An integrator who fits payloads to one customer's lunar lander needs a foil-wrapped deployment module: a small catapult that carries five micro-rovers, throws them clear of the ground scoured by the lander's engines, and then relays their radio traffic. The rovers measure the plasma close to the soil. They tumble in flight, so each must drive off whichever face lands down.

The deck holes, harness and stowed room belong to this lander and cannot change. The sky in front of and above the module is free once it has landed. Ground crew arm the module by hand, throw it in tests and arm it again. A handling plate with the deck's hole pattern carries it until it is bolted down. It works in vacuum, sun and abrasive dust, and must never fire in transit.

The maker is a small space-instrument workshop with electronics assembly, printing, sheet work, machining and film forming. Its suppliers cast, mould, coil, plate and coat.

| Target or limit | Value |
|---|---|
| Yearly volume | 2 (flight unit and test twin) |
| Payload | five rovers, 0.28 kg together |
| Landing distance, deck 1 m above ground | at least 9 m |
| Stowed room on deck, width × length × height | 230 × 200 × 170 mm |
| Flight mass, without plate | at most 0.8 kg |
| Launch load, stowed | 20 g, any direction |
| Temperature | −40 to +80 °C |
| Supply | 28 V, 18 W |
| Independent commands needed to fire | at least two |
| Rover speed on flat ground | at least 0.1 m/s |
| Rover driving time, sun 45° high | at least one third |
| Deck threads | three M4: a pair 113 mm apart, the third 83.5 mm behind and 3 mm off centre |
| Lander connector | round, seven contacts: power, data pair, firing line, arming line |

## Design

**What the throw asks**

Nine metres from a 1 m deck at lunar gravity, leaving 31° upward, takes v² = 1.62·9² / (2·cos²31°·(9·tan31° + 1)) = 13.9, so 3.7 m/s. I aim at 4.0 m/s. Five rovers at an estimated 58 g then carry ½·0.29·4.0² = 2.3 J. The head that throws them takes about as much again.

At 20 g each rover pulls with 0.058·9.81·20 = 11.4 N.

**Choices that set the layout**

| Question | Taken | Rejected, and why |
|---|---|---|
| Path of the throw | head swinging on a hinge | Straight sled: if an outer rover, 48 mm off centre, sticks at friction 0.35, guides shorter than 2·0.35·48 = 34 mm bind. It also has two long slides open to dust. |
| Spring and arms | one wire for both | Separate arms on a shaft: two more joints, each carrying 6.25 N m. |
| Rover spacing | 24 mm, wheels overlapping | 41 mm, wheels clear of each other: 68 mm wider, so about 273 mm against 230. |
| Release | hot knife through a cord | Sliding latch: 450 N at friction 0.35 needs 158 N to move. A knife needs 6 N. |
| End of the throw | cord on a slipping drum | Hard stop: 4.7 − 2.3 = 2.4 J in 2 mm is 1,200 N. The drum slips at 170 N. |

**Five rovers on edge**

The rovers stand side by side in a folded bucket. Their 40 mm wheels overlap because every second rover has a wider track. The wheel planes lie 3.5 to 6 mm and 8 to 10.5 mm from the ring's flats, which leaves 2 mm between neighbours.

Acetal combs hold the ring faces. The nose of a ramp sits in a notch of each ring, and the swing tips the ring up over it, so release depends little on friction.

**Spring and hinge**

Two coils of 3.6 mm wire, 34 mm mean diameter and 2.39 turns, give 2·EI/L = 2·206,000·8.24/255 = 13.3 N m/rad. Flex of arms and tails brings that to about 12.3. With 15° of preload the torque is 3.2 N m released and 12.5 N m after 43° of arming. Over the first 29° the spring gives ½·12.3·(1.012² − 0.506²) = 4.7 J. With an estimated moving inertia of 0.0086 kg m² that is 33 rad/s, or 4.0 m/s at the rovers' 120.5 mm radius.

Each coil surrounds a 28 mm drum. Its 30.4 mm bore closes to 28.8 mm when armed. The drums turn on 6 mm titanium stub axles, with PTFE bushes pressed into their hubs.

**Holding, letting go, stopping**

The hold-down cord pulls 450 N on a 60 mm lever. After the spring's 12.5 N m, 14.5 N m remains, which presses two rubber-padded stubs on the deck with about 280 N. The 1.5 mm cord is rated 2 kN. It winds on a 6 mm windlass: 450 N·3.75 mm = 1.7 N m, against 3.3 N m held by the clamped nut.

The arrest cord comes taut 14° before the end, and its drum slips between laminate washers under disc springs.

**Cover and keepers**

A 1 mm frame carries the film shroud and two keeper bars. Their pads press each rover with 13 N and 10 N, at 44° and 152° round the ring. The part toward the seat is 13·sin44° + 10·sin152° = 13.7 N.

A 0.8 mm lanyard set to 45 N holds the frame shut. At least 30 N reaches the cheeks, where 19 N is needed. A second knife cuts it first. A spring of 0.17 N m opens the frame, two nylon tethers brake it and two sprung pins lock it open.

**A rover with no underside**

Each rover is an 80 × 10 mm ring with a solar panel, antenna, probe and two skids on each face. Wheels of 20 mm radius stand beyond either face.

On a 30° slope each wheel needs 0.058·1.62·0.5·0.020/2 = 0.5 mN m, before soil drag. The 256:1 gearmotor gives 20 mN m. A bush takes the landing load off its 2 mm shaft.

**Pieces and processes**

At two a year I avoid dedicated tooling except forming tools for the films and simple drill jigs.

| Pieces | Material | Process, and what it asks |
|---|---|---|
| Base, bracket, rails, yoke, stubs, pivot blocks, rover shells | 7075-T6 | milled; rounded inside corners |
| Handling plate, clamp tab; spring cap | 6061-T6 | milled; turned |
| Drums, windlass, arrest drum and its stud, lanyard bolt, cutter housing, pivot studs, wheels | 7075-T6 | turned, then milled or drilled |
| Axles; lock pins | titanium grade 2; stainless 420 | turned; pins hardened |
| Bucket, end plates, shroud frame | 7075-T6 sheet | laser cut and folded; inside radius four times thickness |
| Keepers | 7075-T6, 3 mm | laser cut flat |
| Combs, ramps | acetal, 3 mm | laser cut; tabs and hooks replace screws |
| Throwing spring | spring steel | coiled, bent, preset, nickel plated, then baked against hydrogen embrittlement |
| Small springs, skids | stainless 301 and 304 | coiled, or cut and formed |
| Drum bushes, thrust and pivot washers | PTFE | turned, or cut from sheet |
| Wheel bushes, brake washers, foot spacers and washers | phenolic laminate | turned |
| Pads | FKM, silicone | cut from sheet |
| Shroud, blanket, hood, wraps | PPSU, 0.25 mm | formed, trimmed, aluminised outside |
| Circuit boards | FR4 | etched, reflowed |

Bought: gearmotors, solar panels, supercapacitors, knives, receptacle, antennas, disc springs, cords, tapes and fasteners.

**Wiring and inhibits**

The harness runs along the base, rises in a slack loop past the right drum and follows the right arm to the board under the bucket. Each knife has three switches in series: the lander's firing line, an arm switch closed only by the arming line, and the controller's trigger. One knife fires at a time. Its platinum heater alone would draw 0.54 A at 20 °C and about 0.69 A at −40 °C, which with the logic's 0.10 A makes 22 W, 4 W too much. The module board needs a limiter at 0.50 A, which isn't in the model yet: 14.0 W, plus 2.8 W for the logic.

**Building and arming**

1. Fit connector, cutter, windlass and brake to the base, and bolt it to the plate.
2. Fit ramps, combs and end plates in the bucket. Clamp the spring between rails and yoke, and screw the bucket on.
3. Hang the frame, add the blanket, slide the spring's tails into the base and fit the axles.
4. Park both knives, thread the arrest and hold-down cords, load the closed rovers with the frame swung open, tie the lanyard, then fit the shroud.
5. To arm, keep the hold-down cord's knife parked, lay the head back, pin it, wind the windlass and clamp it. Wind in the arrest drum by half a turn, and pull pin and parking fork last.

Each throw uses up the hold-down cord and the lanyard.

**Against the brief**

| Target | Verdict |
|---|---|
| 2 a year | met: no process needs volume |
| Five rovers, 0.28 kg | five carried; mass missed by about 10 g on the estimate, so at least 2 g must come off each rover's half shells, their strength in landing be worked out, and the five be weighed |
| 9 m | to be tested; about 10 m estimated |
| 230 × 200 × 170 mm | met: about 205 × 176 × 145 mm |
| 0.8 kg | to be weighed with the heavier spring; 0.6 to 0.7 kg estimated with the thinner wire |
| 20 g | missed on the estimate, and to be tested; rovers stay seated to about 23 g straight out of the bucket, but slanting up toward the hinge they may lift off the ramps at about 12 g: the lower pads must press each rover with 17 N, which keeps it on its ramp to about 24 g (12 + 7/(0.058·9.81) = 24.3), and their bar's camber and the lanyard's pull be worked out anew; the head stays down to about 30 g |
| −40 to +80 °C | to be tested, also in vacuum, sun and dust; the combs have 0.8 mm of room for 0.7 mm of growth |
| 28 V, 18 W | missed as drawn, with 22 W at −40 °C; the limiter must bring it to 28·(0.50 + 0.10) = 16.8 W, and the cut, which it slows, be tested at −40 °C |
| Two commands | met: three inhibits |
| 0.1 m/s | to be tested: 60 rpm·π·40 mm = 0.126 m/s on the teeth, but 0.113 m/s on the 36 mm tread leaves 12 % for slip; more slip needs a faster gear |
| One third driving | to be tested; 4 s in 10 expected |
| Deck threads, connector | met: feet 2·56.5 = 113 mm apart, the third 85 − 1.5 = 83.5 mm behind and 3 mm off centre; seven sockets |
| Never fires in transit | not shown; the firing line is dead until landing, but the cords' wear under the knives' edges in launch vibration must be worked out and tested |
| Drives off either face | met for the ring's faces: 20 mm wheels against 5 mm half thickness; a rover may stay standing on a wheel's flat side, and how it tips off must be worked out |
| Radio relay | to be tested; the board has its antenna, but the link's reach must be worked out |

Weak spots, all still open:
- The wire works near 1,500 MPa armed, and at an estimated 1,760 MPa in the throw, against 1,860 MPa strength. Long armed storage needs a test. A break could injure whoever arms it, so the spring needs thicker wire and more turns; its rate, room and mass have to be worked out.
- Wheels leave the bucket with an estimated 0.4 mm to spare; the tolerances must be summed, and the bays cut wider if they use it up.
- A throw without rovers doubles the load on the shroud's locks, to 12 N m; pins and blocks must be sized for it.
- Only a narrow gap keeps dust out of the wheel bushes; they need a seal, or a dust test that shows they run without.

The model that follows still has the thinner wire, the 10 N pads and the heavier shells, and lacks the limiter. All four must be put right before it is released.

design.py (build123d, millimetres) builds the pieces and their assembly, and ends with product, the parts list, where each made piece names the folder of its shop programs. Part 1 of 4:

FILE: design.py
"""COLMENA lunar deployment module: a spring catapult with five micro-rovers, on its handling plate."""

import collections
import functools
import math
import random

from build123d import *


ON_FLOOR = (Align.CENTER, Align.CENTER, Align.MIN)
HANGING = (Align.CENTER, Align.CENTER, Align.MAX)
SIDES = (1, -1)  # right, left
CLEAR = {2: 2.2, 2.5: 2.7, 3: 3.2, 4: 4.5}  # clearance holes
LEAD_IN = 0.3
PITCH = {2: 0.4, 2.5: 0.45, 3: 0.5, 4: 0.7, 5: 0.5, 6: 1, 8: 0.75}
BLIND_M2, BLIND_M25, BLIND_M3 = (2, 4, 5), (2.5, 5.3, 6.2), (3, 6, 7.5)  # thread, its depth, drilled depth

# Handling plate and feet
PLATE_W, PLATE_L, PLATE_T = 130, 165, 10
HINGE_Y, HINGE_Z = -53, 32.5
SPACER_D, SPACER_H = 11, 4.5
FOOT_WASHER_D, FOOT_WASHER_T = 9, 1
TAB_W, TAB_L, TAB_T, TAB_HEEL = 21, 22, 2, 3.5
SPARE_SCREWS = [(43, 121), (-2, 169), (-9, 218)]
DECK_SCREW_L = 16
KEY_AF, KEY_LONG, KEY_SHORT, KEY_AT, KEY_TURN = 3, 66, 24, (57, 234), 8

# Base: y from the hinge, z from its underside
BASE_Z = PLATE_T + SPACER_H
AXIS_H = HINGE_Z - BASE_Z
SLAB_T, FLOOR_T, RIB_H, RIB_W, PAD_H = 3.5, 1.2, 7, 2, 9.5
FOOT_X, FOOT_Y, FOOT_R = 56.5, 1.5, 6
REAR_FOOT, WELL_D = (-3, 85), 10
FEET = [(FOOT_X, FOOT_Y), (-FOOT_X, FOOT_Y), REAR_FOOT]
LUG_X, LUG_T, LUG_R = 22, 4, 8
WING_Y0, WING_Y1, WING_X = 14, 27, 41
ANCHOR_Y, ANCHOR_W, ANCHOR_HOLE = 17, 8, 3.7
SPINE_X0, SPINE_X1, SPINE_END, PAD_Y, LOBE_X = -24, 4, 104, 77, 12
PAD_POCKET_AT, PAD_POCKET_W, PAD_POCKET_L = (-15.5, 86), 12, 8
CORNER_R, SMALL_CORNER_R, FINE_CORNER_R = 3.2, 2.2, 1.6
TAIL_SCREW_Y = 20.2

# Connector and its bracket
CONNECTOR_X, CONNECTOR_H = -10, 23
BRACKET_W, BRACKET_T, BRACKET_H, BRACKET_Y = 20, 6, 26.5, 91.5
BRACKET_SCREW_X, BRACKET_RECESS_D, BRACKET_RECESS = 7, 17, 3
SHELL_D, SHELL_L, SHELL_BORE, SHELL_THREAD, SHELL_TAIL = 14.5, 15, 11.5, 12, 7
FLANGE_D, FLANGE_T, JAM_NUT_D, JAM_NUT_T = 18, 2, 16, 2.5
SHELL_FLAT, SHELL_PLAY = 5.2, 0.1  # the flat on its thread, from the axis
MAGNET_D, MAGNET_T = 4, 3

# Cord cutter: its cross hole lies along the line of the cocked hold-down cord, which touches nothing but the knife
CUTTER_X, CUTTER_H, EAR_Y, EAR_T, EAR_R = 9.5, 15, 77.5, 4, 6
NOSE_D, NOSE_L, CUTTER_THREAD, CUTTER_THREAD_L, CUTTER_TAIL_D, CUTTER_TAIL = 11, 13, 8, 10, 7, 19
CUTTER_BORE, CUTTER_END_T, CUTTER_TAIL_HOLE, ANVIL_D, ANVIL_L, ANVIL_TAPPED = 5, 2, 3.1, 6, 4, 5.5
CROSS_HOLE_AT, CROSS_HOLE_D, CROSS_HOLE_SLANT, CUTTER_CLOCK = 6, 3.5, 35, 10
CORD_D, HOLD_DOWN_X, KNOT_D, CORD_HOLE, CORD_MOUTH, CORD_LAY = 1.5, 4, 3.4, 2, 3.2, 1.6

# Hot knives, one for the hold-down cord and one for the shroud's lanyard; each presses with 6 N, and with 4 N at the end of its stroke
# While a cord is threaded and tensioned, the knife is parked: it is pulled back by its clip, and the ground crew's 4.4 mm fork is slid under that.
KNIFE_D, KNIFE_L, KNIFE_BEVEL, KNIFE_EDGE_D, KNIFE_EDGE_W, KNIFE_BACK, KNIFE_STROKE = 4.8, 4.5, 3, 3.3, 0.3, 1.5, 3
STEM_D, STEM_BORE, STEM_NECK_L, STEM_COLLAR_T, STEM_TAIL_D, STEM_TIP = 3.4, 1.6, 5, 1.2, 3, 1
CLIP_D, CLIP_GROOVE_D, CLIP_T, CLIP_PLAY = 6, 2.3, 0.6, 0.05  # DIN 6799
KNIFE_SPRING_D, KNIFE_SPRING_WIRE, KNIFE_SPRING_FREE, KNIFE_SPRING_COILS = 4.6, 0.5, 19, 12
KNIFE_REACH = (CUTTER_TAIL + CROSS_HOLE_AT - KNIFE_EDGE_D / 2 * math.tan(math.radians(CROSS_HOLE_SLANT))
               - CORD_D / 2 / math.cos(math.radians(CROSS_HOLE_SLANT)))  # from the tail's face to the edge, where that rests on the cord
KNIFE_SPRING_L = KNIFE_REACH - KNIFE_L - STEM_NECK_L - STEM_COLLAR_T - CUTTER_END_T

# Tensioner: a windlass under the cutter
# To arm: park the knife, lay the head back and pass the ground crew's hardened 4 mm pin through stubs and spine. With a 7 mm socket from the right, wind in
# the 54 mm of slack, 2.3 turns, and on to 450 N (1.7 N m over the drag); with an 8 mm socket from the left, tighten the nut to 3.5 kN, which holds 3.3 N m.
# Pull pin and fork. On its 60 mm lever the cord leaves 280 N on the pads, and the head stays down to 30 g.
DRAW_Y, DRAW_H, DRAW_RIB_W, DRAW_THREAD, DRAW_THREAD_L, DRAW_OUT = 68, 3.5, 9, 5, 6.5, 4
DRAW_D, DRAW_BARREL_L, DRAW_FLANGE_D, DRAW_FLANGE_T, DRAW_HEAD_AF, DRAW_HEAD_L = 6, 7.8, 9, 1, 7, 3
DRAW_HOLE_AT, DRAW_BORE, DRAW_WELL_D, DRAW_WELL, DRAW_WRAP, DRAW_LEAD = 3.5, 2.2, 4, 2.5, 180, 1.5
DRAW_END = DRAW_FLANGE_T + DRAW_BARREL_L + DRAW_HEAD_L
SAFETY_HOLE, SAFETY_Y = 4.1, 47.5  # where the stubs stand once the cord has bent the arms
STUB_SLOT_L, STUB_SLOT_W, STUB_PIN_Z = 8, 5.5, -16  # the stubs slide toward the hinge as the cord is wound in, and leave the pin free

# Arrest: the cord ends on a drum between two friction washers, which the nut sets to slip at 170 N (140 to 230 N will do)
# For a throw the drum is wound in by half a turn: the cord then comes taut 14 degrees early, and the head slips to where it is drawn (17 degrees further
# with no rovers). The arms reach 770 MPa (980 with no rovers), and the shroud's locks 6 N m (12).
ARREST_X, ARREST_Y, ARREST_H, ARREST_LUG_T, ARREST_LUG_R = -17.5, 76.5, 22, 4, 4
ARREST_DRUM_D, ARREST_FLANGE_D, ARREST_FLANGE_T, ARREST_GROOVE_W, ARREST_PLAY = 8, 16, 1.2, 4, 0.1
ARREST_LEAVES, ARREST_WRAP, ARREST_LEAD = 216, 300, 4.1  # degrees round the drum, and the straight run to the knot's hole
ARREST_STUD_D, ARREST_THREAD, ARREST_THREAD_L, ARREST_HEAD_T, ARREST_KEY_L = 5, 4, 5.5, 1.2, 6.8
BRAKE_WASHER_D, BRAKE_WASHER_BORE, BRAKE_WASHER_T = 9, 5.3, 1  # bore and thickness as ISO 7089 M5
DISC_D, DISC_BORE, DISC_T, DISC_FREE, DISC_SQUEEZE = 10, 5.2, 0.5, 0.75, 0.16  # DIN 2093 A 10, at 280 N
ARREST_DRUM_W = ARREST_GROOVE_W + 2 * ARREST_FLANGE_T
ARREST_HOLE_AT = ((ARREST_DRUM_D + CORD_D) / 2, ARREST_LEAD)

# Throwing spring: two coils, whose inner legs are the arms
# At 12.3 N m a radian it holds 12.5 N m cocked and gives up 4.7 J before the arrest: the rovers leave at 4.0 m/s, 31 degrees up, and fly 10.4 m from a deck 1 m above the Moon.
WIRE_D, COIL_R, COIL_PITCH, PRELOAD = 3.6, 17, 3.9, 15
ARM_X, ARM_L, ARM_ANGLE, TAIL_ANGLE, TAIL_L = 27, 96.5, 50, 10, 25.5
BRIDGE_R = 8
COIL_ANGLE = 2 * 360 + 180 + TAIL_ANGLE - ARM_ANGLE
TAIL_X = ARM_X + COIL_PITCH * COIL_ANGLE / 360
SWING = 43
HARNESS_D, HARNESS_X, TIE_AT, TIE_L, ARM_TAPE_AT, ARM_TAPE_L = 2, 22, 32, 7, 17, 11

# Drums on stub axles
DRUM_D, DRUM_FLANGE_D, DRUM_W, DRUM_FLANGE_T = 28, 32, 16.5, 1.2
DRUM_POCKET_D, DRUM_WEB, DRUM_HUB_D, DRUM_HUB_L = 25.6, 1.2, 11, 11
BUSH_D, BUSH_BORE, BUSH_L, BUSH_FLANGE_D, THRUST_T, BUSH_PRESS = 8, 6.1, 10.5, 11, 1, 0.08  # the bore closes by the press
AXLE_PLAY, END_PLAY, AXLE_HEAD_D, AXLE_HEAD_T, AXLE_THREAD, AXLE_STEM = 0.14, 0.2, 10, 2.5, 4, 9
AXLE_SLOT_W, AXLE_SLOT_DEEP = 1.5, 1.2
JOURNAL_L = DRUM_HUB_L + 2 * THRUST_T + END_PLAY
DRUM_FILM_D, DRUM_TAPE_BORE = 29, 22

# Head: y along the bucket's floor from the hinge, z out of its mouth
HEAD_TILT = 45
RAIL_T, GROOVE_W, CLAMP_GAP = 5, 3.7, 0.3
RAIL_X = ARM_X - WIRE_D / 2 + CLAMP_GAP
RAIL_SCREW_Y, FACET_SCREW_AT, UPPER_SCREW_AT = 121, 9, 15  # in the bucket's floor, and up its two slopes
RAIL_HORN_T, RAIL_HORN_TIP, RAIL_RELIEF_W, RAIL_RELIEF_L = 6, 3.5, 4, 9.5
RAIL_UNDERSIDE = [(57, 30), (46, 25), (40, 24), (40, 16), (43, 12.5), (64, 12.5), (71, 20.3), (98, 21.5), (103, 25), (132, 23)]
YOKE_Y, YOKE_T, YOKE_END, YOKE_END_H, YOKE_WAIST_TOP, YOKE_SCREW = 62, 7, 6, 13.8, 3, 4.4
YOKE_TAPPED = (2.5, 7.5, 8.5)
STUB_Y, STUB_W, STUB_FOOT_Z, STUB_CUFF_W, STUB_CUFF_Z, STUB_TOP_Z = 50.5, 12, -21.5, 16, 11.5, 18.3
STUB_TANG_T, STUB_SCREW_Z, STUB_SCREW_Y, STUB_BORE, STUB_BORE_L = 3, 15.3, 4, 10.5, 31
PAD_W, PAD_L, PAD_T, STUB_BAND_Z = 15, 12.5, 2.5, -13

# Shroud's lanyard: one cord from cheek to cheek, through a sprung take-up and a knife that the yoke carries
# The nut sets it to 45 N, of which friction leaves 30 N or more at the cheeks; keepers and opening spring need 19 N, which are still there after 1.8 mm of stretch.
LANYARD_D, LANYARD_H, TOWER_X, TOWER_W, TOWER_H = 0.8, 22, 11, 7, 26
TAKE_UP_X, TAKE_UP_SPAN, TAKE_UP_DIP, POST_W, ARCH_W, ARCH_H, ARCH_T = -11.5, 14, 5, 3, 7.4, 8.5, 3
EYE_BOLT_D, EYE_BOLT_L, EYE_BOLT_THREAD_L, EYE_HEAD_D, EYE_HEAD_L = 3, 22, 10, 4.5, 4.5
EYE_WASHER_D, EYE_WASHER_T = 9, 0.8  # ISO 7093 M3; under a jolt it meets the yoke before the spring is solid
TAKE_UP_D, TAKE_UP_WIRE, TAKE_UP_L, TAKE_UP_FREE, TAKE_UP_COILS = 7, 1.2, 10.5, 13.8, 5
TAKE_UP_SEAT_D = TAKE_UP_D + 0.2
EYELET_AT, EYELET_D, EYELET_BORE, EYELET_L, EYELET_FLANGE_D, EYELET_FLANGE_T = (58.5, 50), 3, 1.8, 1.5, 5, 1.2
YOKE_UNDER, EYE_H = LANYARD_H - LANYARD_D / 2 - KNIFE_REACH, LANYARD_H - TAKE_UP_DIP + (LANYARD_D - CORD_HOLE - EYE_HEAD_L) / 2
TAKE_UP_RANGE = (ARCH_H + ARCH_T - EYE_H, YOKE_UNDER - ARCH_H + TAKE_UP_L)

# Bucket
SHEET_T, SHEET_R = 0.5, 2
BUCKET_Y, BUCKET_FLOOR_Z, BUCKET_TOP_Z, BUCKET_X = 100, 30, 72, 69.2
FLOOR_HALF, WALL_HALF, SCALLOP_Z = 30, 51, 62
WHEEL_BAY_W, WHEEL_BAY_DEEP, YOKE_BAY_W, YOKE_BAY_DEEP = 92, 3, 45, 25  # cut down the lower slope, from its top
LIP_L, FLOOR_LIP_W, SLOPE_LIP_W, WALL_LIP_W, WALL_LIP_Z = 8.5, 36, 20, 16, 62
RIVET_D, RIVET_HOLE, RIVET_IN, RIVET_Y = 2, 2.1, 5, 12
GUIDE_T, GUIDE_Y, GUIDE_H, GUIDE_CHEEK_H, GUIDE_FLARE, GUIDE_PLAY = 3, 25.5, 30, 20, 1.5, 0.2
GUIDE_TAB_W, GUIDE_TAB_Z, GUIDE_TAB_OUT, GUIDE_GROWTH = 8, 40, 0.6, 0.8  # each end grows 0.7 against the bucket in 120 K
GUIDE_TABS = {-58: GUIDE_GROWTH, -12: 0, 12: 0, 58: GUIDE_GROWTH}  # x, and how far the tab may slide each way
ROVER_PLAY, GUIDE_RELIEF = 0.2, 1  # from the ring's faces to the guides' cheeks, and from its rim down to the upper guide
RAMP_T, RAMP_NOSE_R, RAMP_NECK_L, RAMP_HEEL, RAMP_TOE, RAMP_TAB = 3, 1.5, 4, 21, 5, (3.5, 8.5)
RAMP_HOOK, RAMP_HOOK_FLAT, RAMP_HOOK_LEAD = 2.5, 1.5, 0.7  # the tab slides in along the floor and hooks under the slope; the upper guide bars its way back
MODULE_BOARD_W, MODULE_BOARD_L, MODULE_BOARD_T, MODULE_BOARD_Y = 50, 46, 0.8, 122
MODULE_HOLES = [(x, y) for x in (-21.5, 21.5) for y in (-13, -0.5)]
BOARD_SPACER_D, BOARD_SPACER_H = 4, 3
MODULE_PLUG, KNIFE_PLUG, MODULE_ANTENNA = (-6, -9), (-15, -10), (-21, 17.5)
STANDOFF_D, STANDOFF_H = 12, 10
STANDOFFS = [(x, y) for x in (-39, 39) for y in (86, 116)]

# Shroud frame and its pivots
PIVOT_Y, PIVOT_Z = 140, 56.5
SHROUD_OPEN, SHROUD_SWING = 104, 110  # it rests on its taut tethers at the first; their stretch brakes it short of the hard stop at the second
APRON_ANGLE, APRON_OFF = 32, 76
FRAME_T, FRAME_R, FRAME_Y0, FRAME_Y1 = 1, 4, -77, -64
CHEEK_ANGLE, CHEEK_ROOT_W, CHEEK_W, CHEEK_KNEE, CHEEK_TIP, EYE_R, HORN_R = 154, 13, 9, 28, (-59, 65), 8.5, 11.4
CHEEK_TIES, CHEEK_TIE_D, CHEEK_SPOKE_W, HOOK_R, QUADRANT_R = (52, 57), 1.5, 4, 4.5, 12.4
KEEPER_T, KEEPER_W, KEEPER_END, KEEPER_EDGE, KEEPER_PLAY = 3, 4, 34.3, 38, 0.3
KEEPER_ANGLES, KEEPER_BACKS = {1: 44, -1: 152}, {1: 49.5, -1: 47}  # upper and lower, about the rovers
KEEPER_PAD_L, KEEPER_PAD_T, KEEPER_SQUEEZES = 8, 2.5, {1: 0.2, -1: 0.15}  # at 65 N/mm, 13 N and 10 N on every rover, which hold it down to 23 g
KEEPER_CAMBERS = {1: (0.65, 0.65, 0.25), -1: (0.65, 0.5, 0.45)}  # how far the loaded bars and the seats give, from the middle rover outward
STOP_R, STOP_HEAD_D, STOP_ANGLE, LOCK_ANGLE = 10.6, 3.8, 225, 120  # the locks bear at 103 degrees of opening, one short of its rest
LOCK_D, LOCK_L, LOCK_NOSE_D, LOCK_STROKE, LOCK_BORE, LOCK_VENT, LOCK_HOLE = 4, 4.3, 3, 2.2, 4.1, 1.6, 3.4
LOCK_SPRING_D, LOCK_SPRING_WIRE, LOCK_SPRING_L, LOCK_SPRING_FREE, LOCK_SPRING_COILS = 3.6, 0.3, 4, 9, 7
BLOCK_T, BLOCK_R, BLOCK_BOSS_H, BLOCK_SCREW = 2.5, 3.1, 11.5, (-9.5, -15)
PIVOT_D, PIVOT_PLAY, PIVOT_L, PIVOT_WASHER_D, PIVOT_WASHER_T, CHEEK_GAP = 9, 0.25, 2.5, 15, 1, 1.2
FRAME_X, LOCK_NOSE_L = BUCKET_X + CHEEK_GAP + FRAME_T, LOCK_STROKE + SHEET_T + CHEEK_GAP
STUD_D, STUD_COLLAR_D, SHORT_STUD_L, LONG_STUD_L, STUD_SCREW_X = 8, 11, 3.5, 23.5, 2.3
TONGUE_W, TONGUE_L, TONGUE_SLOT_W, TONGUE_SLOT_L, TONGUE_SLOT_DEEP = 4.9, 1.7, 5, 11, 1.5
FITTING_AF, FITTING_L, FITTING_KNOB_L, FITTING_NECK_D = 19, 24, 15, 17
FITTING_BORE, FITTING_END_T, FITTING_RECESS = 15.4, 5, (6, 2)
COLLAR_ROWS = [(3.5, 12, 11), (6, 10.5, 8), (8.8, 9, 3)]  # height on the neck, radius, loose end
OPENER_WIRE, OPENER_R, OPENER_PITCH, OPENER_TURNS, OPENER_PRELOAD = 1.2, 6, 1.5, 9, 165
OPENER_BEND, OPENER_LEGS, OPENER_HOLE = 3, (1.5, 4), 1.4

ROVERS, ROVER_PITCH, ROVER_Y, ROVER_Z = 5, 24, 97, 71.5
RING_D, RING_FLATS, RING_T, RING_WALL, DECK_T = 80, 76, 10, 1, 0.6
NOTCH_R, NOTCH_DEEP, NOTCH_ANGLE = 1.6, 0.8, -26  # in the rim, for the ramp's nose
WINDOW_AF, SPOKE_W, RECESS_AF, RECESS_DEEP, RECESS_WALL = 57, 4, 62.5, 0.7, 0.8
BOSS_D, BOSS_AT, COUNTERBORE_D, COUNTERBORE = 6.4, 24.75, 4.2, 2
SKATE_BOSS_D, SKATE_SCREW_Y = 5, 36
SADDLE_W, SADDLES = 9, [(10, 13), (31, 38)]
ROVER_BOARD_T, ROVER_BOARD_GAP, MOTOR_NOTCH_W, MOTOR_NOTCH_X = 0.8, 0.6, 14, 6.5
MOTOR_D, MOTOR_L, MOTOR_IN, SHAFT_D, SHAFT_L, SHAFT_FLAT = 6, 26, 4, 2, 8.5, 0.75
WHEEL_BUSH_L, WHEEL_BUSH_BORE, WHEEL_BUSH_FLANGE_D, WHEEL_BUSH_FLANGE_T, WHEEL_PLAY, GLUE_PLAY = 3.7, 4, 7, 0.5, 0.05, 0.03
HUB_D, HUB_NECK_D, HUB_GAP, HUB_SCREW_Z = 6.5, 4.5, 0.6, 2
WHEEL_Z, LONG_WHEEL_Z = 3.5, 8  # every second rover has the wider track, so that the wheels pass each other by 2 mm
WHEEL_D, TREAD_D, WHEEL_W, TREAD_T, TREADS, TREAD_W, TREAD_R = 40, 36, 2.5, 1, 8, 1.2, 1.1
PANEL_AF, PANEL_T = 62, 0.5
SKATE_W, SKATE_T, SKATE_R, SKATE_SEAT_W, SKATE_FREE = 4, 0.3, 1.5, 4.1, 3  # the ankle is bent 3 degrees further than it sits
SKATE_H = (ROVER_PITCH - RING_T) / 2
SKATE_LINE = [(2.5, 0), (-3.5, 0), (-8.5, SKATE_H), (-14, SKATE_H), (-17, SKATE_H - 1.5)]
ANTENNA_D, ANTENNA_L, ANTENNA_HOLE, ANTENNA_AT = 4, 12.5, 4.2, (34.4, 10)  # beside a wheel and within its tread; bonded into the shell
PROBE_D, PROBE_L, PROBE_HOLE, PROBE_AT = 1.6, 8.5, 3, (-31.5, 17.5)
SOLDER_PIN_D, SOLDER_PIN_L, SOLDER_HOLE = 0.8, 1.6, 1
STORE_L, STORE_W, STORE_T, STORE_Y = 28, 17, 3, -17
MOTOR_SOCKET, PANEL_SOCKET, STORE_PADS = (17, 12), (28, 12), (19, STORE_Y)
SOCKET_MOUTH, SOCKET_H, STORE_PITCH = 2.5, 1.5, 2.54

# Films, sent out to be aluminised after forming. Rows run from rim to crown: z, x0, x1, y0, y1, fullness, share of the crown's lift
FILM_T, TAPE_T = 0.25, 0.25
BLANKET_Z = BUCKET_FLOOR_Z - SHEET_T - STANDOFF_H
BLANKET_ROWS = [(76, -82, 74, 45, 154.5, 22, 0), (63, -81, 73.4, 45.6, 153.9, 22, 0), (49, -80, 72.7, 46.4, 153.2, 22, 0),
                (39, -77, 71.8, 52, 152.6, 8, 0), (28.5, -73, 71.2, 55, 152, 6, 0), (23.5, -60, 58, 56, 150.5, 4.5, 0.5),
                (BLANKET_Z, -49, 48, 57.5, 148, 4.5, 1)]
BLANKET_HUMP = (0, 72, 24, 20, 8)  # x, y, half width, half length, height
OVER_HOOD = (CONNECTOR_X, 95)  # the blanket lies close here, to clear the hood when cocked
BLANKET_SLIT_X, BLANKET_SLIT_W, BLANKET_SLIT_END = 26.5, 16, 76
SHROUD_ROWS = [(46, -88, 78.5, 14, 158.5, 18, 0), (46, -87, 77.6, 14.8, 157.7, 18, 0.22), (46, -86, 76.8, 15.6, 157, 18, 0.44),
               (46, -85, 76, 16.4, 156.2, 18, 0.64), (46, -83.5, 75.2, 17.2, 155, 16, 0.8), (46, -80, 74, 18, 153, 14, 0.93),
               (46, -72.5, 71.8, 19, 150, 14, 1)]
SHROUD_CROWN = [(45, 88), (52, 94.2), (60, 98.2), (70, 103.5), (80, 108.7), (90, 112), (101, 113), (112, 112), (124, 110), (135, 105.5), (143, 100), (150, 94), (160, 90)]
SHROUD_SHOULDER = 54  # beyond this x the ends sag and swell, by y:
SHROUD_SAG = [(0, 0), (52, 0), (62, 7), (100, 8), (118, 2), (132, -4), (145, -3), (160, 0)]
SHROUD_LEAN = [(0, 0), (100, 0), (124, 4), (138, 4), (150, 1), (160, 0)]  # how much higher the left end stands
SHROUD_CREASES = (3, 6, 12, 16)  # columns of facets along which the film was once folded
LEFT_SWELL = [(0, 0), (60, 0), (80, 3), (105, 10), (130, 19), (142, 16), (160, 2)]
RIGHT_SWELL = [(0, 0), (80, 0), (105, 4), (125, 3), (145, 0), (160, 0)]
SHROUD_RIM = [(8, 86.5), (46, 52), (57, 48), (69, 49), (83, 53), (95, 61), (100, 74), (137, 74), (165, 80.5)]
HEM_W, HEM_END = 5.5, 96
VENT_D, SHROUD_VENTS = 2, [(x, 145) for x in (-36, -12, 12, 36)]
BLANKET_VENTS = [(x, y) for x in (-36, 36) for y in (100, 136)]
ANTENNA_WINDOW = (-MODULE_ANTENNA[0], MODULE_BOARD_Y + MODULE_ANTENNA[1], 9)  # x, y, diameter
UNDERSIDE_TAPES = {"Patch": [(47, 141), (37, 147), (16, 147), (12, 131)], "Strip": [(47.5, 140), (75, 132.5), (75, 136), (47.5, 143.5)],
                   "Cord": [(-17, 95), (-41, 97), (-44, 89), (-22, 88)], "Hump": [(-15, 72), (-3, 70), (-3, 87), (-15, 88)],
                   "Fold": [(69, 80.5), (69, 83), (59.5, 80.5), (54, 88), (42, 94), (24.5, 94.5), (24.5, 92), (41, 91.5), (52, 86), (57, 79.5), (37, 72), (37, 69.5), (59, 77.5)]}
SKIRT_X, SKIRT_CREASE, SKIRT_EDGE = 35, (1.2, 48, 25), [(43.5, STUB_TOP_Z), (54, STUB_TOP_Z), (52.5, 27), (50, 35), (42, 34), (44.5, 26)]
CUTTER_BOOT_ROWS = [(RIB_H, 0), (12, 2.2), (18.5, 2.2), (21, 0.3)]  # height, and how far it stands out over the base's corner
FLAP_COLUMNS, FLAP_FOLD, FLAP_EDGE = (7, 8, 9, 10), (77.5, 113, 52), [(76.5, 121.5, 50), (76, 117, 22), (76.5, 99, 46)]
HOOD_ROWS = [(0, -22.7, 2.2, 78.5, 102.6, 10, 0), (0, -22.3, 1.8, 79, 102, 10, 0.3), (0, -21.9, 1.4, 79.7, 101.4, 10, 0.6),
             (0, -21.5, 1, 80.6, 100.7, 9, 0.88), (0, -18, -2, 83, 98.5, 6, 1)]
HOOD_CROWN, HOOD_SLOT_W = [(78, 15), (83, 20), (89, 26.5), (94, 28.3), (104, 28.3)], 15.5
HOOD_BAY_X, HOOD_BAY_Y = -6, 85.5  # hood and cover are cut back round the arrest drum
COVER_BAY_X, COVER_BAY_Y, TRIM_R = -4.5, 68, 4
HOOD_LEAD_D, HOOD_LEAD_Y, HOOD_LEAD_H, HOOD_ACCESS_D = 3.5, 89.8, 3, 7.5  # for the knife's leads and the rear deck screw
COVER_ROWS = [(0, -22, 2, 22, 88, 8, 0), (0, -21.3, 1.3, 23.5, 87, 8, 0.45), (0, -20, 0, 25.5, 86, 7, 0.8), (0, -15, -5, 30, 84, 6, 1)]
COVER_CROWN, COVER_END = [(22, 6.5), (34, 7), (50, 8), (62, 10), (70, 9), (76, 8), (88, 7)], 76.5
WRAP_ROWS = [(0, -28, 28, -6.5, 6.5, 10, 0), (0, -27, 27, -5.6, 5.6, 10, 0.6), (0, -26, 26, -3, 3, 10, 1)]
WRAP_CROWN = [(-28, 6), (-18, 5.5), (-8, 3), (8, 3), (18, 5.5), (28, 6)]

BASE = Pos(0, HINGE_Y, BASE_Z)
HINGE = Pos(0, HINGE_Y, HINGE_Z)
HEAD = HINGE * Rot(HEAD_TILT, 0, 0)
PIVOT = HEAD * Pos(0, PIVOT_Y, PIVOT_Z) * Rot(APRON_ANGLE, 0, 0)


def polar(r, angle):
    return r * math.cos(math.radians(angle)), r * math.sin(math.radians(angle))


def spot(frame, *at):
    """A point of a frame, in the product."""
    return (frame * Pos(*at)).position


def along(table, x):
    """The straight-line value of a table of pairs."""
    (x0, y0), (x1, y1) = next((pair for pair in zip(table, table[1:]) if x <= pair[1][0]), table[-2:])
    return y0 + (y1 - y0) * (x - x0) / (x1 - x0)


def arm_point(s, angle=ARM_ANGLE - HEAD_TILT):
    """The arm's centre line, s from where it leaves the coil."""
    return Vector(polar(COIL_R, angle + 90)) + Vector(polar(s, angle))


def tail_point(s):
    return Vector(polar(COIL_R, TAIL_ANGLE - 90)) + Vector(polar(s, TAIL_ANGLE))


TAIL_SCREW_Z = AXIS_H + along([tuple(tail_point(s))[:2] for s in (0, TAIL_L)], TAIL_SCREW_Y)
YOKE_Z = along([tuple(arm_point(s))[:2] for s in (0, ARM_L)], YOKE_Y)
FACET_FOOT = Vector(BUCKET_Y - FLOOR_HALF - SHEET_T * math.tan(math.pi / 8), BUCKET_FLOOR_Z - SHEET_T)
UPPER_FOOT = Vector(2 * BUCKET_Y - FACET_FOOT.X, FACET_FOOT.Y)
FACET_SCREW, UPPER_SCREW = FACET_FOOT + Vector(polar(FACET_SCREW_AT, 135)), UPPER_FOOT + Vector(polar(UPPER_SCREW_AT, 45))
SLOPE_SCREWS = {side: Pos(0, at.X, at.Y) * Rot(45 * side, 0, 0) for side, at in zip(SIDES, (UPPER_SCREW, FACET_SCREW))}  # on the bucket's outside
SAFETY_PIN = Vector(0, SAFETY_Y, RIB_H / 2)
NOTCH_AT = Vector(polar(RING_D / 2 + NOTCH_R - NOTCH_DEEP, NOTCH_ANGLE))
SLOPES = {side: Pos(0, side * (FLOOR_HALF + WALL_HALF) / 2, (WALL_HALF - FLOOR_HALF) / 2) * Rot(side * 45, 0, 0) for side in SIDES}  # their middles, in the bucket
ROVER_XS = [(k - (ROVERS - 1) / 2) * ROVER_PITCH for k in range(ROVERS)]
STUD_SCREWS = [(side * STUD_SCREW_X, 0) for side in SIDES]  # these three from the shroud's pivot, along the head's y and z
BLOCK_SCREWS = [polar(STOP_R, STOP_ANGLE + APRON_ANGLE), BLOCK_SCREW]
LOCK_AT = polar(STOP_R, LOCK_ANGLE + APRON_ANGLE)


def outline(points, radius=0):
    """A face through corner points, all rounded alike."""
    face = Face(Wire.make_polygon([Vector(p) for p in points]))
    face = face.fillet_2d(radius, face.vertices()) if radius else face
    return face if face.normal_at().Z > 0 else -face


def bent_section(line, t, r):
    """The section of sheet that lies t thick to the left of a line of points, with inner bend radius r."""
    line = [Vector(p) for p in line]
    ways = [(b - a).normalized() for a, b in zip(line, line[1:])]
    normals = [Vector(-w.Y, w.X) for w in (ways[0], *ways, ways[-1])]
    other = [p + (m + n) * (t / (1 + m.dot(n))) for p, m, n in zip(line, normals, normals[1:])]
    face = outline(line + other[::-1])
    for k in range(1, len(line) - 1):
        inner, outer = (other[k], line[k]) if ways[k - 1].cross(ways[k]).Z > 0 else (line[k], other[k])
        for corner, radius in ((inner, r), (outer, r + t)):
            face = face.fillet_2d(radius, [face.vertices().sort_by_distance(corner)[0]])
    return face


def hollow_corners(sketch):
    """The sharp corners of a sketch that a cutter must leave round."""
    found = []
    for face in sketch.faces():
        for v in face.vertices():
            around = [face.is_inside(Vector(v) + Vector(polar(0.05, a + 1))) for a in range(0, 360, 15)]
            found += [v] * (sum(around) > 13)
    return found


def turned(*profile):
    """A half section, as radius and height, ready to revolve about Z."""
    return Plane.XZ * outline(profile)


def ring(outer, bore, height):
    with BuildPart() as piece:
        with BuildSketch():
            Circle(outer / 2)
            if bore:
                Circle(bore / 2, mode=Mode.SUBTRACT)
        extrude(amount=height)
    return piece.part


# ---------------------------------------------------------------- plate and base

def make_plate():
    with BuildPart() as plate:
        Box(PLATE_W, PLATE_L, PLATE_T, align=ON_FLOOR)
        chamfer(plate.faces().sort_by(Axis.Z)[-1].edges(), LEAD_IN)
        with Locations(*[(x, y + HINGE_Y, PLATE_T) for x, y in FEET]):
            Hole(4 / 2)  # M4
    return plate.part


def make_clamp_tab():
    with BuildPart() as tab:
        Box(TAB_W, TAB_L, TAB_T, align=ON_FLOOR)
        with Locations(((TAB_W - TAB_HEEL) / 2, 0, 0)):
            Box(TAB_HEEL, TAB_L, SPACER_H + SLAB_T + FOOT_WASHER_T, align=HANGING)
        Hole(CLEAR[4] / 2)
    return tab.part


def make_foot_spacer():
    return ring(SPACER_D, CLEAR[4], SPACER_H)


def make_foot_washer():
    return ring(FOOT_WASHER_D, CLEAR[4], FOOT_WASHER_T)


def make_base():
    wing = [(LUG_X, -LUG_R), (LUG_X, WING_Y0), (WING_X, WING_Y0), (WING_X + 5, FOOT_Y - FOOT_R),
            (FOOT_X + FOOT_R, FOOT_Y - FOOT_R), (FOOT_X + FOOT_R, FOOT_Y + 3), (WING_X + 3, WING_Y1)]
    spine = [(SPINE_X1, WING_Y1), (SPINE_X1, EAR_Y), (LOBE_X, EAR_Y), (LOBE_X, SPINE_END), (SPINE_X0, SPINE_END), (SPINE_X0, WING_Y1)]
    ribs = [(LUG_X, -LUG_R), (LUG_X, WING_Y0), (SPINE_X1, WING_Y1 - 3), (SPINE_X1, SPINE_END), (SPINE_X0, SPINE_END),
            (SPINE_X0, WING_Y0 + 4), (-LUG_X, WING_Y0), (-LUG_X, -LUG_R)]
    inner, pocket_end = LUG_X - LUG_T, DRAW_Y - DRAW_RIB_W / 2
    pocket = [(inner, RIB_W - LUG_R), (inner, WING_Y0 - 0.5), (SPINE_X1 - RIB_W, WING_Y1 - 4.5), (SPINE_X1 - RIB_W, pocket_end),
              (SPINE_X0 + RIB_W, pocket_end), (SPINE_X0 + RIB_W, WING_Y0 + 5), (-inner, WING_Y0 - 3), (-inner, RIB_W - LUG_R)]
    with BuildPart() as base:
        with BuildSketch() as plan:
            add(outline(wing + spine + [(-x, y) for x, y in wing[::-1]]))
            fillet([v for v in plan.vertices() if abs(v.X) > FOOT_X or v.Y > BRACKET_Y], FOOT_R - 1)
            with Locations((CUTTER_X, EAR_Y + EAR_T / 2)):
                Rectangle(2 * EAR_R, EAR_T)
            fillet(hollow_corners(plan.sketch_local), CORNER_R)
        extrude(amount=SLAB_T)
        with BuildSketch() as raised:  # ribs round the cross bar and along the spine
            add(outline(ribs))
            with Locations((0, PAD_Y)):
                Rectangle(2 * LUG_X, 2 * (SPINE_END - PAD_Y))
            fillet([v for v in hollow_corners(raised.sketch_local) if 0 < v.X and v.Y < WING_Y1], CORNER_R)
            add(plan.sketch, mode=Mode.INTERSECT)
        extrude(amount=RIB_H)
        with BuildSketch() as pad:  # rear pad, and an anchor for each tail of the spring
            with Locations((SPINE_X1, PAD_Y)):
                Rectangle(WING_X, SPINE_END, align=(Align.MAX, Align.MIN))
                Rectangle(WING_X, EAR_Y + EAR_T - PAD_Y, align=Align.MIN)
            fillet(hollow_corners(pad.sketch_local), FINE_CORNER_R)
            with Locations((ARREST_X, ARREST_Y)):
                Rectangle(ARREST_X + WING_X - SPINE_X1, 2 * ARREST_LUG_R, align=(Align.MAX, Align.CENTER))
            fillet(hollow_corners(pad.sketch_local), CORNER_R)
            with Locations(*[(side * TAIL_X, (ANCHOR_Y + WING_Y1) / 2) for side in SIDES]):
                Rectangle(ANCHOR_W, WING_Y1 - ANCHOR_Y)
            add(plan.sketch, mode=Mode.INTERSECT)
        extrude(amount=PAD_H)
        extrude(Pos(0, 0, FLOOR_T) * outline(pocket, CORNER_R), amount=PAD_H, dir=(0, 0, 1), mode=Mode.SUBTRACT)
        with BuildSketch(Pos(*PAD_POCKET_AT, FLOOR_T)):
            RectangleRounded(PAD_POCKET_W, PAD_POCKET_L, CORNER_R)
        extrude(amount=PAD_H, mode=Mode.SUBTRACT)
        with BuildSketch(Plane.YZ.offset(ARREST_X)):  # the arrest drum's lug; its D-hole keeps the stud from turning
            with Locations((ARREST_Y, ARREST_H)):
                Circle(ARREST_LUG_R)
                Rectangle(2 * ARREST_LUG_R, ARREST_H, align=(Align.CENTER, Align.MAX))
                Circle((ARREST_STUD_D + ARREST_PLAY) / 2, mode=Mode.SUBTRACT)
                with Locations((0, -(ARREST_THREAD + ARREST_PLAY) / 2)):
                    Rectangle(ARREST_STUD_D, ARREST_STUD_D, align=(Align.CENTER, Align.MAX))
        extrude(amount=-ARREST_LUG_T)
        with BuildSketch(Plane.YZ.offset(inner), Plane.YZ.offset(-LUG_X)):  # hinge lugs
            with Locations((0, AXIS_H)):
                Circle(LUG_R)
                Rectangle(2 * LUG_R, AXIS_H, align=(Align.CENTER, Align.MAX))
                Circle(AXLE_THREAD / 2 + 0.05, mode=Mode.SUBTRACT)
        extrude(amount=LUG_T)
        with BuildSketch(Plane.XZ.offset(-EAR_Y - EAR_T)):  # the cutter's ear
            with Locations((CUTTER_X, CUTTER_H)):
                Circle(EAR_R)
                Rectangle(2 * EAR_R, CUTTER_H, align=(Align.CENTER, Align.MAX))
                Circle(CUTTER_THREAD / 2 + 0.05, mode=Mode.SUBTRACT)
        extrude(amount=EAR_T)
        with Locations(*[Pos(side * TAIL_X, *tuple(tail_point(TAIL_L) + (0, AXIS_H))[:2]) * Rot(TAIL_ANGLE - 90, 0, 0) for side in SIDES]):
            Hole(ANCHOR_HOLE / 2, TAIL_L)
        with Locations(*[(side * TAIL_X, TAIL_SCREW_Y, PAD_H) for side in SIDES]):
            Hole(3 / 2, PAD_H - TAIL_SCREW_Z)  # M3
        with Locations(*FEET):
            Hole(CLEAR[4] / 2)
        with Locations((*REAR_FOOT, SLAB_T)):
            Cylinder(WELL_D / 2, PAD_H, align=ON_FLOOR, mode=Mode.SUBTRACT)
        with Locations(*[(CONNECTOR_X + side * BRACKET_SCREW_X, BRACKET_Y + BRACKET_T / 2) for side in SIDES]):
            Hole(CLEAR[2.5] / 2)
        with Locations(Pos(0, DRAW_Y, DRAW_H) * Rot(0, 90, 0)):
            Hole(DRAW_THREAD / 2 + 0.05)
        with Locations(Pos(SAFETY_PIN) * Rot(0, 90, 0)):
            Hole(SAFETY_HOLE / 2)
    return base.part


def make_connector_bracket():
    """Lies on its back: y is up, the connector's flange bears on z = 0."""
    with BuildPart() as bracket:
        with BuildSketch() as face:
            Rectangle(BRACKET_W, BRACKET_H, align=(Align.CENTER, Align.MIN))
            fillet(face.vertices().group_by(Axis.Y)[-1], 7)
        extrude(amount=BRACKET_T)
        with BuildSketch(Pos(0, CONNECTOR_H - PAD_H)):  # D-hole for the receptacle's M12 x 0.75 thread and its flat
            Circle(SHELL_THREAD / 2 + SHELL_PLAY)
            with Locations((0, SHELL_FLAT + SHELL_PLAY)):
                Rectangle(SHELL_THREAD, SHELL_THREAD, align=(Align.CENTER, Align.MIN), mode=Mode.SUBTRACT)
        extrude(amount=BRACKET_T, mode=Mode.SUBTRACT)
        with Locations((0, CONNECTOR_H - PAD_H, BRACKET_T)):
            Hole(BRACKET_RECESS_D / 2, BRACKET_RECESS)
        with Locations(*[Pos(side * BRACKET_SCREW_X, 0, BRACKET_T / 2) * Rot(90, 0, 0) for side in SIDES]):
            add(tapped(*BLIND_M25), mode=Mode.SUBTRACT)
        with Locations(Pos(0, BRACKET_H, BRACKET_T / 2) * Rot(-90, 0, 0)):
            Hole(MAGNET_D / 2 + 0.05, MAGNET_T)
    return bracket.part


def tapped(d, thread, drilled):
    """The room of a blind tapped hole, from z = 0 down."""
    core = (d - PITCH[d]) / 2
    return Solid.revolve(turned((0, 0), (d / 2, 0), (d / 2, -thread), (core, -thread), (core, -drilled), (0, -drilled - 0.6 * core)), 360, Axis.Z)


def make_connector_shell():
    r, root = SHELL_D / 2, SHELL_D / 2 - 0.6
    ridges = [p for k in range(5) for p in ((root, 5 + 1.7 * k), (r, 5.5 + 1.7 * k), (r, 5.9 + 1.7 * k), (root, 6.4 + 1.7 * k))]
    with BuildPart() as shell:
        revolve(turned((4.5, -SHELL_TAIL), (SHELL_THREAD / 2, -SHELL_TAIL), (SHELL_THREAD / 2, 0), (FLANGE_D / 2, 0), (FLANGE_D / 2, FLANGE_T),
                       (root, FLANGE_T), *ridges, (root, SHELL_L), (SHELL_BORE / 2, SHELL_L), (SHELL_BORE / 2, FLANGE_T), (4.5, FLANGE_T)), Axis.Z)
        with Locations((0, -SHELL_FLAT, 0)):
            Box(SHELL_THREAD, SHELL_THREAD, SHELL_TAIL, align=(Align.CENTER, Align.MAX, Align.MAX), mode=Mode.SUBTRACT)
    return shell.part


def make_connector_insert():
    with BuildPart() as insert:
        revolve(turned((0, -SHELL_TAIL), (4.5, -SHELL_TAIL), (4.5, FLANGE_T), (SHELL_BORE / 2, FLANGE_T), (SHELL_BORE / 2, SHELL_L - 0.3),
                       (5, SHELL_L - 0.3), (5, SHELL_L - 6), (4.2, SHELL_L - 6), (4.2, SHELL_L - 1), (0, SHELL_L - 1)), Axis.Z)
        with BuildSketch(Plane.XY.offset(SHELL_L)):  # seven sockets
            Circle(0.5)
            with PolarLocations(2.5, 6):
                Circle(0.5)
        extrude(amount=-6, mode=Mode.SUBTRACT)
    return insert.part


def make_jam_nut():
    with BuildPart() as jam:
        add(ring(JAM_NUT_D, SHELL_THREAD, JAM_NUT_T))
        with PolarLocations(JAM_NUT_D / 2, 4):
            Box(1.6, 2, JAM_NUT_T, align=ON_FLOOR, mode=Mode.SUBTRACT)
    return jam.part


def make_cutter_housing():
    """The shoulder lies on z = 0, the nose above it."""
    nose, thread, tail = NOSE_D / 2, CUTTER_THREAD / 2, CUTTER_TAIL_D / 2
    with BuildPart() as housing:
        revolve(turned((0, NOSE_L), (nose - 1, NOSE_L), (nose, NOSE_L - 1), (nose, 0), (thread, 0), (thread, 0.5 - CUTTER_THREAD_L), (tail, -CUTTER_THREAD_L),
                       (tail, 0.5 - CUTTER_TAIL), (tail - 0.5, -CUTTER_TAIL), (0, -CUTTER_TAIL)), Axis.Z)
        with Locations((0, 0, NOSE_L)):
            Hole(CUTTER_TAIL_HOLE / 2)
            Hole(CUTTER_BORE / 2, NOSE_L + CUTTER_TAIL - CUTTER_END_T)
            Hole(ANVIL_D / 2, ANVIL_TAPPED)  # M6
        with Locations(Pos(0, 0, CROSS_HOLE_AT) * Rot(-90 - CROSS_HOLE_SLANT, 0, 0)):
            Hole(CROSS_HOLE_D / 2)
    return housing.part


def make_draw_tube():
    """The windlass; its nut clamps the flange, on z = 0, against the spine. The cord enters the barrel and is knotted in the hexagon head."""
    shank, r, flange, head = DRAW_THREAD / 2, DRAW_D / 2, DRAW_FLANGE_D / 2, DRAW_END - DRAW_HEAD_L
    tip = SPINE_X0 - SPINE_X1 - DRAW_OUT
    with BuildPart() as tube:
        revolve(turned((0, tip), (shank - LEAD_IN, tip), (shank, tip + LEAD_IN), (shank, 0), (flange, 0), (flange, DRAW_FLANGE_T), (r, DRAW_FLANGE_T),
                       (r, head), (0, head)), Axis.Z)
        with BuildSketch(Plane.XY.offset(head)):
            RegularPolygon(DRAW_HEAD_AF / 2, 6, major_radius=False)
        extrude(amount=DRAW_HEAD_L)
        with Locations((0, 0, DRAW_END)):
            CounterBoreHole(DRAW_BORE / 2, DRAW_WELL_D / 2, DRAW_WELL, DRAW_END - DRAW_HOLE_AT + CORD_MOUTH / 2)
        with Locations(Pos(r, 0, DRAW_HOLE_AT) * Rot(0, 90, 0)):
            CounterSinkHole(CORD_HOLE / 2, CORD_MOUTH / 2, r, counter_sink_angle=90)
    return tube.part


def make_arrest_drum():
    r, flange, bore, under = ARREST_DRUM_D / 2, ARREST_FLANGE_D / 2, (ARREST_STUD_D + ARREST_PLAY) / 2, ARREST_DRUM_W - ARREST_FLANGE_T
    with BuildPart() as drum:
        revolve(turned((bore, 0), (flange, 0), (flange, ARREST_FLANGE_T), (r, ARREST_FLANGE_T), (r, under), (flange, under), (flange, ARREST_DRUM_W),
                       (bore, ARREST_DRUM_W)), Axis.Z)
        with Locations((*ARREST_HOLE_AT, ARREST_DRUM_W)):
            Hole(CORD_HOLE / 2, 2 * ARREST_FLANGE_T)
    return drum.part


def make_arrest_anchor():
    """The drum's stud, with the lug's face on z = 0. It slides in the lug on its flat, and the disc springs draw its head onto the brake."""
    r, thread, head, under = ARREST_STUD_D / 2, ARREST_THREAD / 2, BRAKE_WASHER_D / 2, ARREST_DRUM_W + 2 * BRAKE_WASHER_T
    shoulder = BRAKE_WASHER_T - ARREST_KEY_L
    tip = shoulder - ARREST_THREAD_L
    with BuildPart() as stud:
        revolve(turned((0, tip), (thread - LEAD_IN, tip), (thread, tip + LEAD_IN), (thread, shoulder), (r, shoulder), (r, under), (head, under),
                       (head, under + ARREST_HEAD_T), (0, under + ARREST_HEAD_T)), Axis.Z)
        with Locations((0, -thread, shoulder)):
            Box(ARREST_STUD_D, ARREST_STUD_D, ARREST_KEY_L, align=(Align.CENTER, Align.MAX, Align.MIN), mode=Mode.SUBTRACT)
    return stud.part


def make_brake_washer():
    return ring(BRAKE_WASHER_D, BRAKE_WASHER_BORE, BRAKE_WASHER_T)


def make_disc_spring():
    """Unloaded; its outer edge stands on z = 0."""
    with BuildPart() as disc:
        revolve(turned((DISC_D / 2, 0), (DISC_D / 2, DISC_T), (DISC_BORE / 2, DISC_FREE), (DISC_BORE / 2, DISC_FREE - DISC_T)), Axis.Z)
    return disc.part


def make_hot_knife():
    """An alumina head; its heater lies on a bevelled ring, which cuts however it is turned."""
    edge = KNIFE_EDGE_D / 2
    with BuildPart() as knife:
        revolve(turned((0, 0), (KNIFE_D / 2, 0), (KNIFE_D / 2, KNIFE_L - KNIFE_BEVEL), (edge, KNIFE_L), (edge - KNIFE_EDGE_W, KNIFE_L),
                       (0, KNIFE_L - KNIFE_BEVEL / 2)), Axis.Z)
    return knife.part


def make_knife_stem():
    """A zirconia tube for the leads, whose neck keeps the heat from the spring. The spring bears on z = 0; the tail stands out of the housing and carries the clip."""
    r, tail, groove, collar, top = STEM_D / 2, STEM_TAIL_D / 2, CLIP_GROOVE_D / 2, KNIFE_D / 2, STEM_COLLAR_T + STEM_NECK_L
    step, near = KNIFE_BACK - KNIFE_SPRING_L, CLIP_PLAY - KNIFE_SPRING_L - CUTTER_END_T - KNIFE_STROKE
    far = near - CLIP_T - CLIP_PLAY
    with BuildPart() as stem:
        revolve(turned((0, top), (r, top), (r, STEM_COLLAR_T), (collar, STEM_COLLAR_T), (collar, 0), (r, 0), (r, step), (tail, step), (tail, near),
                       (groove, near), (groove, far), (tail, far), (tail, far - STEM_TIP), (0, far - STEM_TIP)), Axis.Z)
        Hole(STEM_BORE / 2)
    return stem.part


def make_knife_spring():
    return ring(KNIFE_SPRING_D, KNIFE_SPRING_D - 2 * KNIFE_SPRING_WIRE, KNIFE_SPRING_L)


# ---------------------------------------------------------------- catapult hinge

def coil(d, radius, pitch, angle, lefthand=False):
    """Turns of wire about Z that start on +X, with their ends cut in planes through the axis."""
    halves = [180] * int(angle // 180) + [angle % 180] * bool(angle % 180)
    section = Face(Wire.make_circle(d / 2, Plane((radius, 0, 0), z_dir=(0, 1, 0))))
    return [Pos(0, 0, pitch * k / 2) * Rot(0, 0, 180 * k) * Solid.sweep(section, Wire([Edge.make_helix(pitch, pitch * a / 360, radius, lefthand=lefthand)]), is_frenet=True)
            for k, a in enumerate(halves)]

def rod(d, points, radius=0):
    """Round wire or cord along straight runs, with bends of that radius."""
    with BuildLine(mode=Mode.PRIVATE) as way:
        FilletPolyline(*points, radius=radius) if radius else Line(*points)
    start, second = Vector(points[0]), Vector(points[1])
    return Solid.sweep(Face(Wire.make_circle(d / 2, Plane(start, z_dir=second - start))), way.wire())


def one_wire(lengths):
    """Lengths of wire that meet end to end, as one solid."""
    faces = [f for length in lengths for f in length.faces()]
    ends = [f for f in faces if f.geom_type == GeomType.PLANE]
    inner = [f for f in ends if sum((f.center() - g.center()).length < 0.01 for g in ends) > 1]
    return Solid(Shell([f for f in faces if f not in inner])).fix()


def make_throwing_spring():
    root, top = tuple(arm_point(0, ARM_ANGLE))[:2], tuple(arm_point(ARM_L, ARM_ANGLE))[:2]
    lengths = [rod(WIRE_D, [(ARM_X, *root), (ARM_X, *top), (-ARM_X, *top), (-ARM_X, *root)], BRIDGE_R)]
    for side in SIDES:
        seat = Plane((side * ARM_X, 0, 0), x_dir=(0, *root), z_dir=(side, 0, 0))
        lengths += [seat * turn for turn in coil(WIRE_D, COIL_R, COIL_PITCH, COIL_ANGLE, lefthand=side < 0)]
        lengths += [rod(WIRE_D, [(side * TAIL_X, *tuple(tail_point(s))[:2]) for s in (0, TAIL_L)])]
    with BuildPart() as spring:
        add(one_wire(lengths))
    return spring.part


def make_drum():
    barrel, flange, under = DRUM_D / 2, DRUM_FLANGE_D / 2, DRUM_W - DRUM_FLANGE_T
    with BuildPart() as drum:
        revolve(turned((0, 0), (barrel - 0.5, 0), (barrel, 0.5), (barrel, under), (flange, under), (flange, DRUM_W), (0, DRUM_W)), Axis.Z)
        with Locations((0, 0, DRUM_WEB)):
            Cylinder(DRUM_POCKET_D / 2, DRUM_W, align=ON_FLOOR, mode=Mode.SUBTRACT)
        Cylinder(DRUM_HUB_D / 2, DRUM_HUB_L, align=ON_FLOOR)
        with Locations((0, 0, DRUM_HUB_L)):
            CounterSinkHole(BUSH_D / 2, BUSH_D / 2 + LEAD_IN, counter_sink_angle=90)
    return drum.part


def make_drum_bush():
    r = (BUSH_D + BUSH_PRESS) / 2
    with BuildPart() as bush:
        revolve(turned((0, THRUST_T), (BUSH_FLANGE_D / 2, THRUST_T), (BUSH_FLANGE_D / 2, 0), (r, 0), (r, 0.6 - BUSH_L), (r - LEAD_IN, -BUSH_L), (0, -BUSH_L)), Axis.Z)
        Hole(BUSH_BORE / 2)
    return bush.part


def make_thrust_washer():
    return ring(BUSH_FLANGE_D + 3, BUSH_BORE + 0.3, THRUST_T)


def make_axle():
    """The shoulder that bears on the lug lies on z = 0."""
    stem, journal, head, top = AXLE_THREAD / 2, (BUSH_BORE - AXLE_PLAY) / 2, AXLE_HEAD_D / 2, JOURNAL_L + AXLE_HEAD_T
    with BuildPart() as axle:
        revolve(turned((0, -AXLE_STEM), (stem - 0.5, -AXLE_STEM), (stem, 0.5 - AXLE_STEM), (stem, 0), (journal - 0.2, 0), (journal, 0.4),
                       (journal, JOURNAL_L), (head, JOURNAL_L), (head, top), (0, top)), Axis.Z)
        with Locations((0, 0, top)):
            Box(AXLE_HEAD_D + 2, AXLE_SLOT_W, AXLE_SLOT_DEEP, align=HANGING, mode=Mode.SUBTRACT)
    return axle.part


def make_drum_film():
    return ring(DRUM_FILM_D, 0, FILM_T)


def make_drum_tape():
    with BuildPart() as tape:
        add(ring(DRUM_FLANGE_D, DRUM_TAPE_BORE, FILM_T + TAPE_T))
        Cylinder(DRUM_FILM_D / 2 + 0.2, FILM_T, align=ON_FLOOR, mode=Mode.SUBTRACT)
    return tape.part


# ---------------------------------------------------------------- rails, stubs and bucket

def make_right_rail():
    """In the head's frame, with its inner face on x = 0. A horn carries each slope of the bucket; the upper one takes the loads of the ramps and the shroud."""
    horn = FACET_SCREW + Vector(polar(RAIL_HORN_TIP, 135))
    upper_horn = UPPER_SCREW + Vector(polar(RAIL_HORN_TIP, 45))
    side_view = [*RAIL_UNDERSIDE, upper_horn + Vector(polar(RAIL_HORN_T, -45)), upper_horn, UPPER_FOOT, FACET_FOOT, horn, horn + Vector(polar(RAIL_HORN_T, 225))]
    with BuildPart() as rail:
        with BuildSketch(Plane.YZ) as side:
            add(outline(side_view))
            with Locations(FACET_FOOT):  # relief for the bucket's bend
                Circle(1.6, mode=Mode.SUBTRACT)
            with Locations(UPPER_FOOT + Vector(polar(RAIL_RELIEF_L / 2, 45))):  # and for the upper bend and a ramp's hook
                SlotCenterToCenter(RAIL_RELIEF_L, RAIL_RELIEF_W, rotation=45, mode=Mode.SUBTRACT)
            fillet(hollow_corners(side.sketch_local), SMALL_CORNER_R)
        extrude(amount=RAIL_T)
        with BuildSketch(Plane.YZ):  # the arm's groove
            with Locations(arm_point(ARM_L / 2)):
                SlotOverall(ARM_L, GROOVE_W, rotation=ARM_ANGLE - HEAD_TILT)
        extrude(amount=WIRE_D - CLAMP_GAP, mode=Mode.SUBTRACT)
        with BuildSketch(Plane.YZ):
            with Locations(*[(YOKE_Y, YOKE_Z + side * YOKE_SCREW) for side in SIDES]):
                Circle(CLEAR[2.5] / 2)
            with Locations(*[(STUB_Y + side * STUB_SCREW_Y, STUB_SCREW_Z) for side in SIDES]):
                Circle(2.5 / 2)  # M2.5
        extrude(amount=RAIL_T, mode=Mode.SUBTRACT)
        with Locations((RAIL_T / 2, RAIL_SCREW_Y, FACET_FOOT.Y), Pos(RAIL_T / 2, 0, 0) * SLOPE_SCREWS[1]):
            Hole(2.5 / 2)  # M2.5
        with Locations(Pos(RAIL_T / 2, 0, 0) * SLOPE_SCREWS[-1]):
            add(tapped(*BLIND_M25), mode=Mode.SUBTRACT)
    return rail.part


def make_left_rail():
    right = make_right_rail()
    with BuildPart() as rail:
        mirror(right, Plane.YZ)
    return rail.part


def make_yoke():
    """Its ends press the two arms into the rails' grooves, and the arrest cord pulls at its middle. The tower houses the lanyard's knife, the arch its take-up."""
    half, upright = ARM_X - WIRE_D / 2, (Align.CENTER, Align.MIN)
    with BuildPart() as yoke:
        with BuildSketch(Plane.XZ) as face:
            with Locations(*[(side * (half - YOKE_END / 2), 0) for side in SIDES]):
                Rectangle(YOKE_END, YOKE_END_H)
            for x, width, top in ((0, 2 * half, YOKE_WAIST_TOP), (TOWER_X, TOWER_W, TOWER_H), (TAKE_UP_X, TAKE_UP_SPAN + POST_W, ARCH_H + ARCH_T)):
                with Locations((x, YOKE_UNDER)):
                    Rectangle(width, top - YOKE_UNDER, align=upright)
            with Locations(*[(TAKE_UP_X + side * TAKE_UP_SPAN / 2, LANYARD_H - (LANYARD_D + POST_W) / 2) for side in SIDES]):
                Circle(POST_W / 2)
                Rectangle(POST_W, LANYARD_H - ARCH_H - ARCH_T, align=(Align.CENTER, Align.MAX))
            with Locations((TAKE_UP_X, 0)):
                Rectangle(ARCH_W, 2 * ARCH_H, mode=Mode.SUBTRACT)
            fillet(hollow_corners(face.sketch_local), 1.1)
        extrude(amount=YOKE_T / 2, both=True)
        with Locations(*[Pos(side * half, 0, way * YOKE_SCREW) * Rot(0, 90 * side, 0) for side in SIDES for way in SIDES]):
            add(tapped(*YOKE_TAPPED), mode=Mode.SUBTRACT)
        with Locations(Pos(TAKE_UP_X, 0, 0) * Rot(180, 0, 0)):
            CounterBoreHole(CLEAR[EYE_BOLT_D] / 2, TAKE_UP_SEAT_D / 2, ARCH_H)
        with Locations((TOWER_X, 0, TOWER_H)):
            CounterBoreHole(CUTTER_TAIL_HOLE / 2, CUTTER_BORE / 2, TOWER_H - YOKE_UNDER - CUTTER_END_T)
        with Locations(Pos(TOWER_X + TOWER_W / 2, 0, LANYARD_H) * Rot(0, 90, 0), Pos(0, 0, YOKE_UNDER) * Rot(180, 0, 0), Pos(0, 0, YOKE_WAIST_TOP)):
            CounterSinkHole(CORD_HOLE / 2, CORD_MOUTH / 2, TOWER_W + 1, counter_sink_angle=90)
    return yoke.part


def make_lanyard_bolt():
    """Its eye draws the lanyard down between the yoke's posts; the shoulder lies on z = 0."""
    r, head = EYE_BOLT_D / 2, EYE_HEAD_D / 2
    with BuildPart() as bolt:
        revolve(turned((0, -EYE_BOLT_L), (r - LEAD_IN, -EYE_BOLT_L), (r, LEAD_IN - EYE_BOLT_L), (r, 0), (head, 0), (head, EYE_HEAD_L), (0, EYE_HEAD_L)), Axis.Z)
        with Locations(*[Pos(side * head, 0, EYE_HEAD_L / 2) * Rot(0, 90 * side, 0) for side in SIDES]):
            CounterSinkHole(CORD_HOLE / 2, CORD_MOUTH / 2, head, counter_sink_angle=90)
    return bolt.part
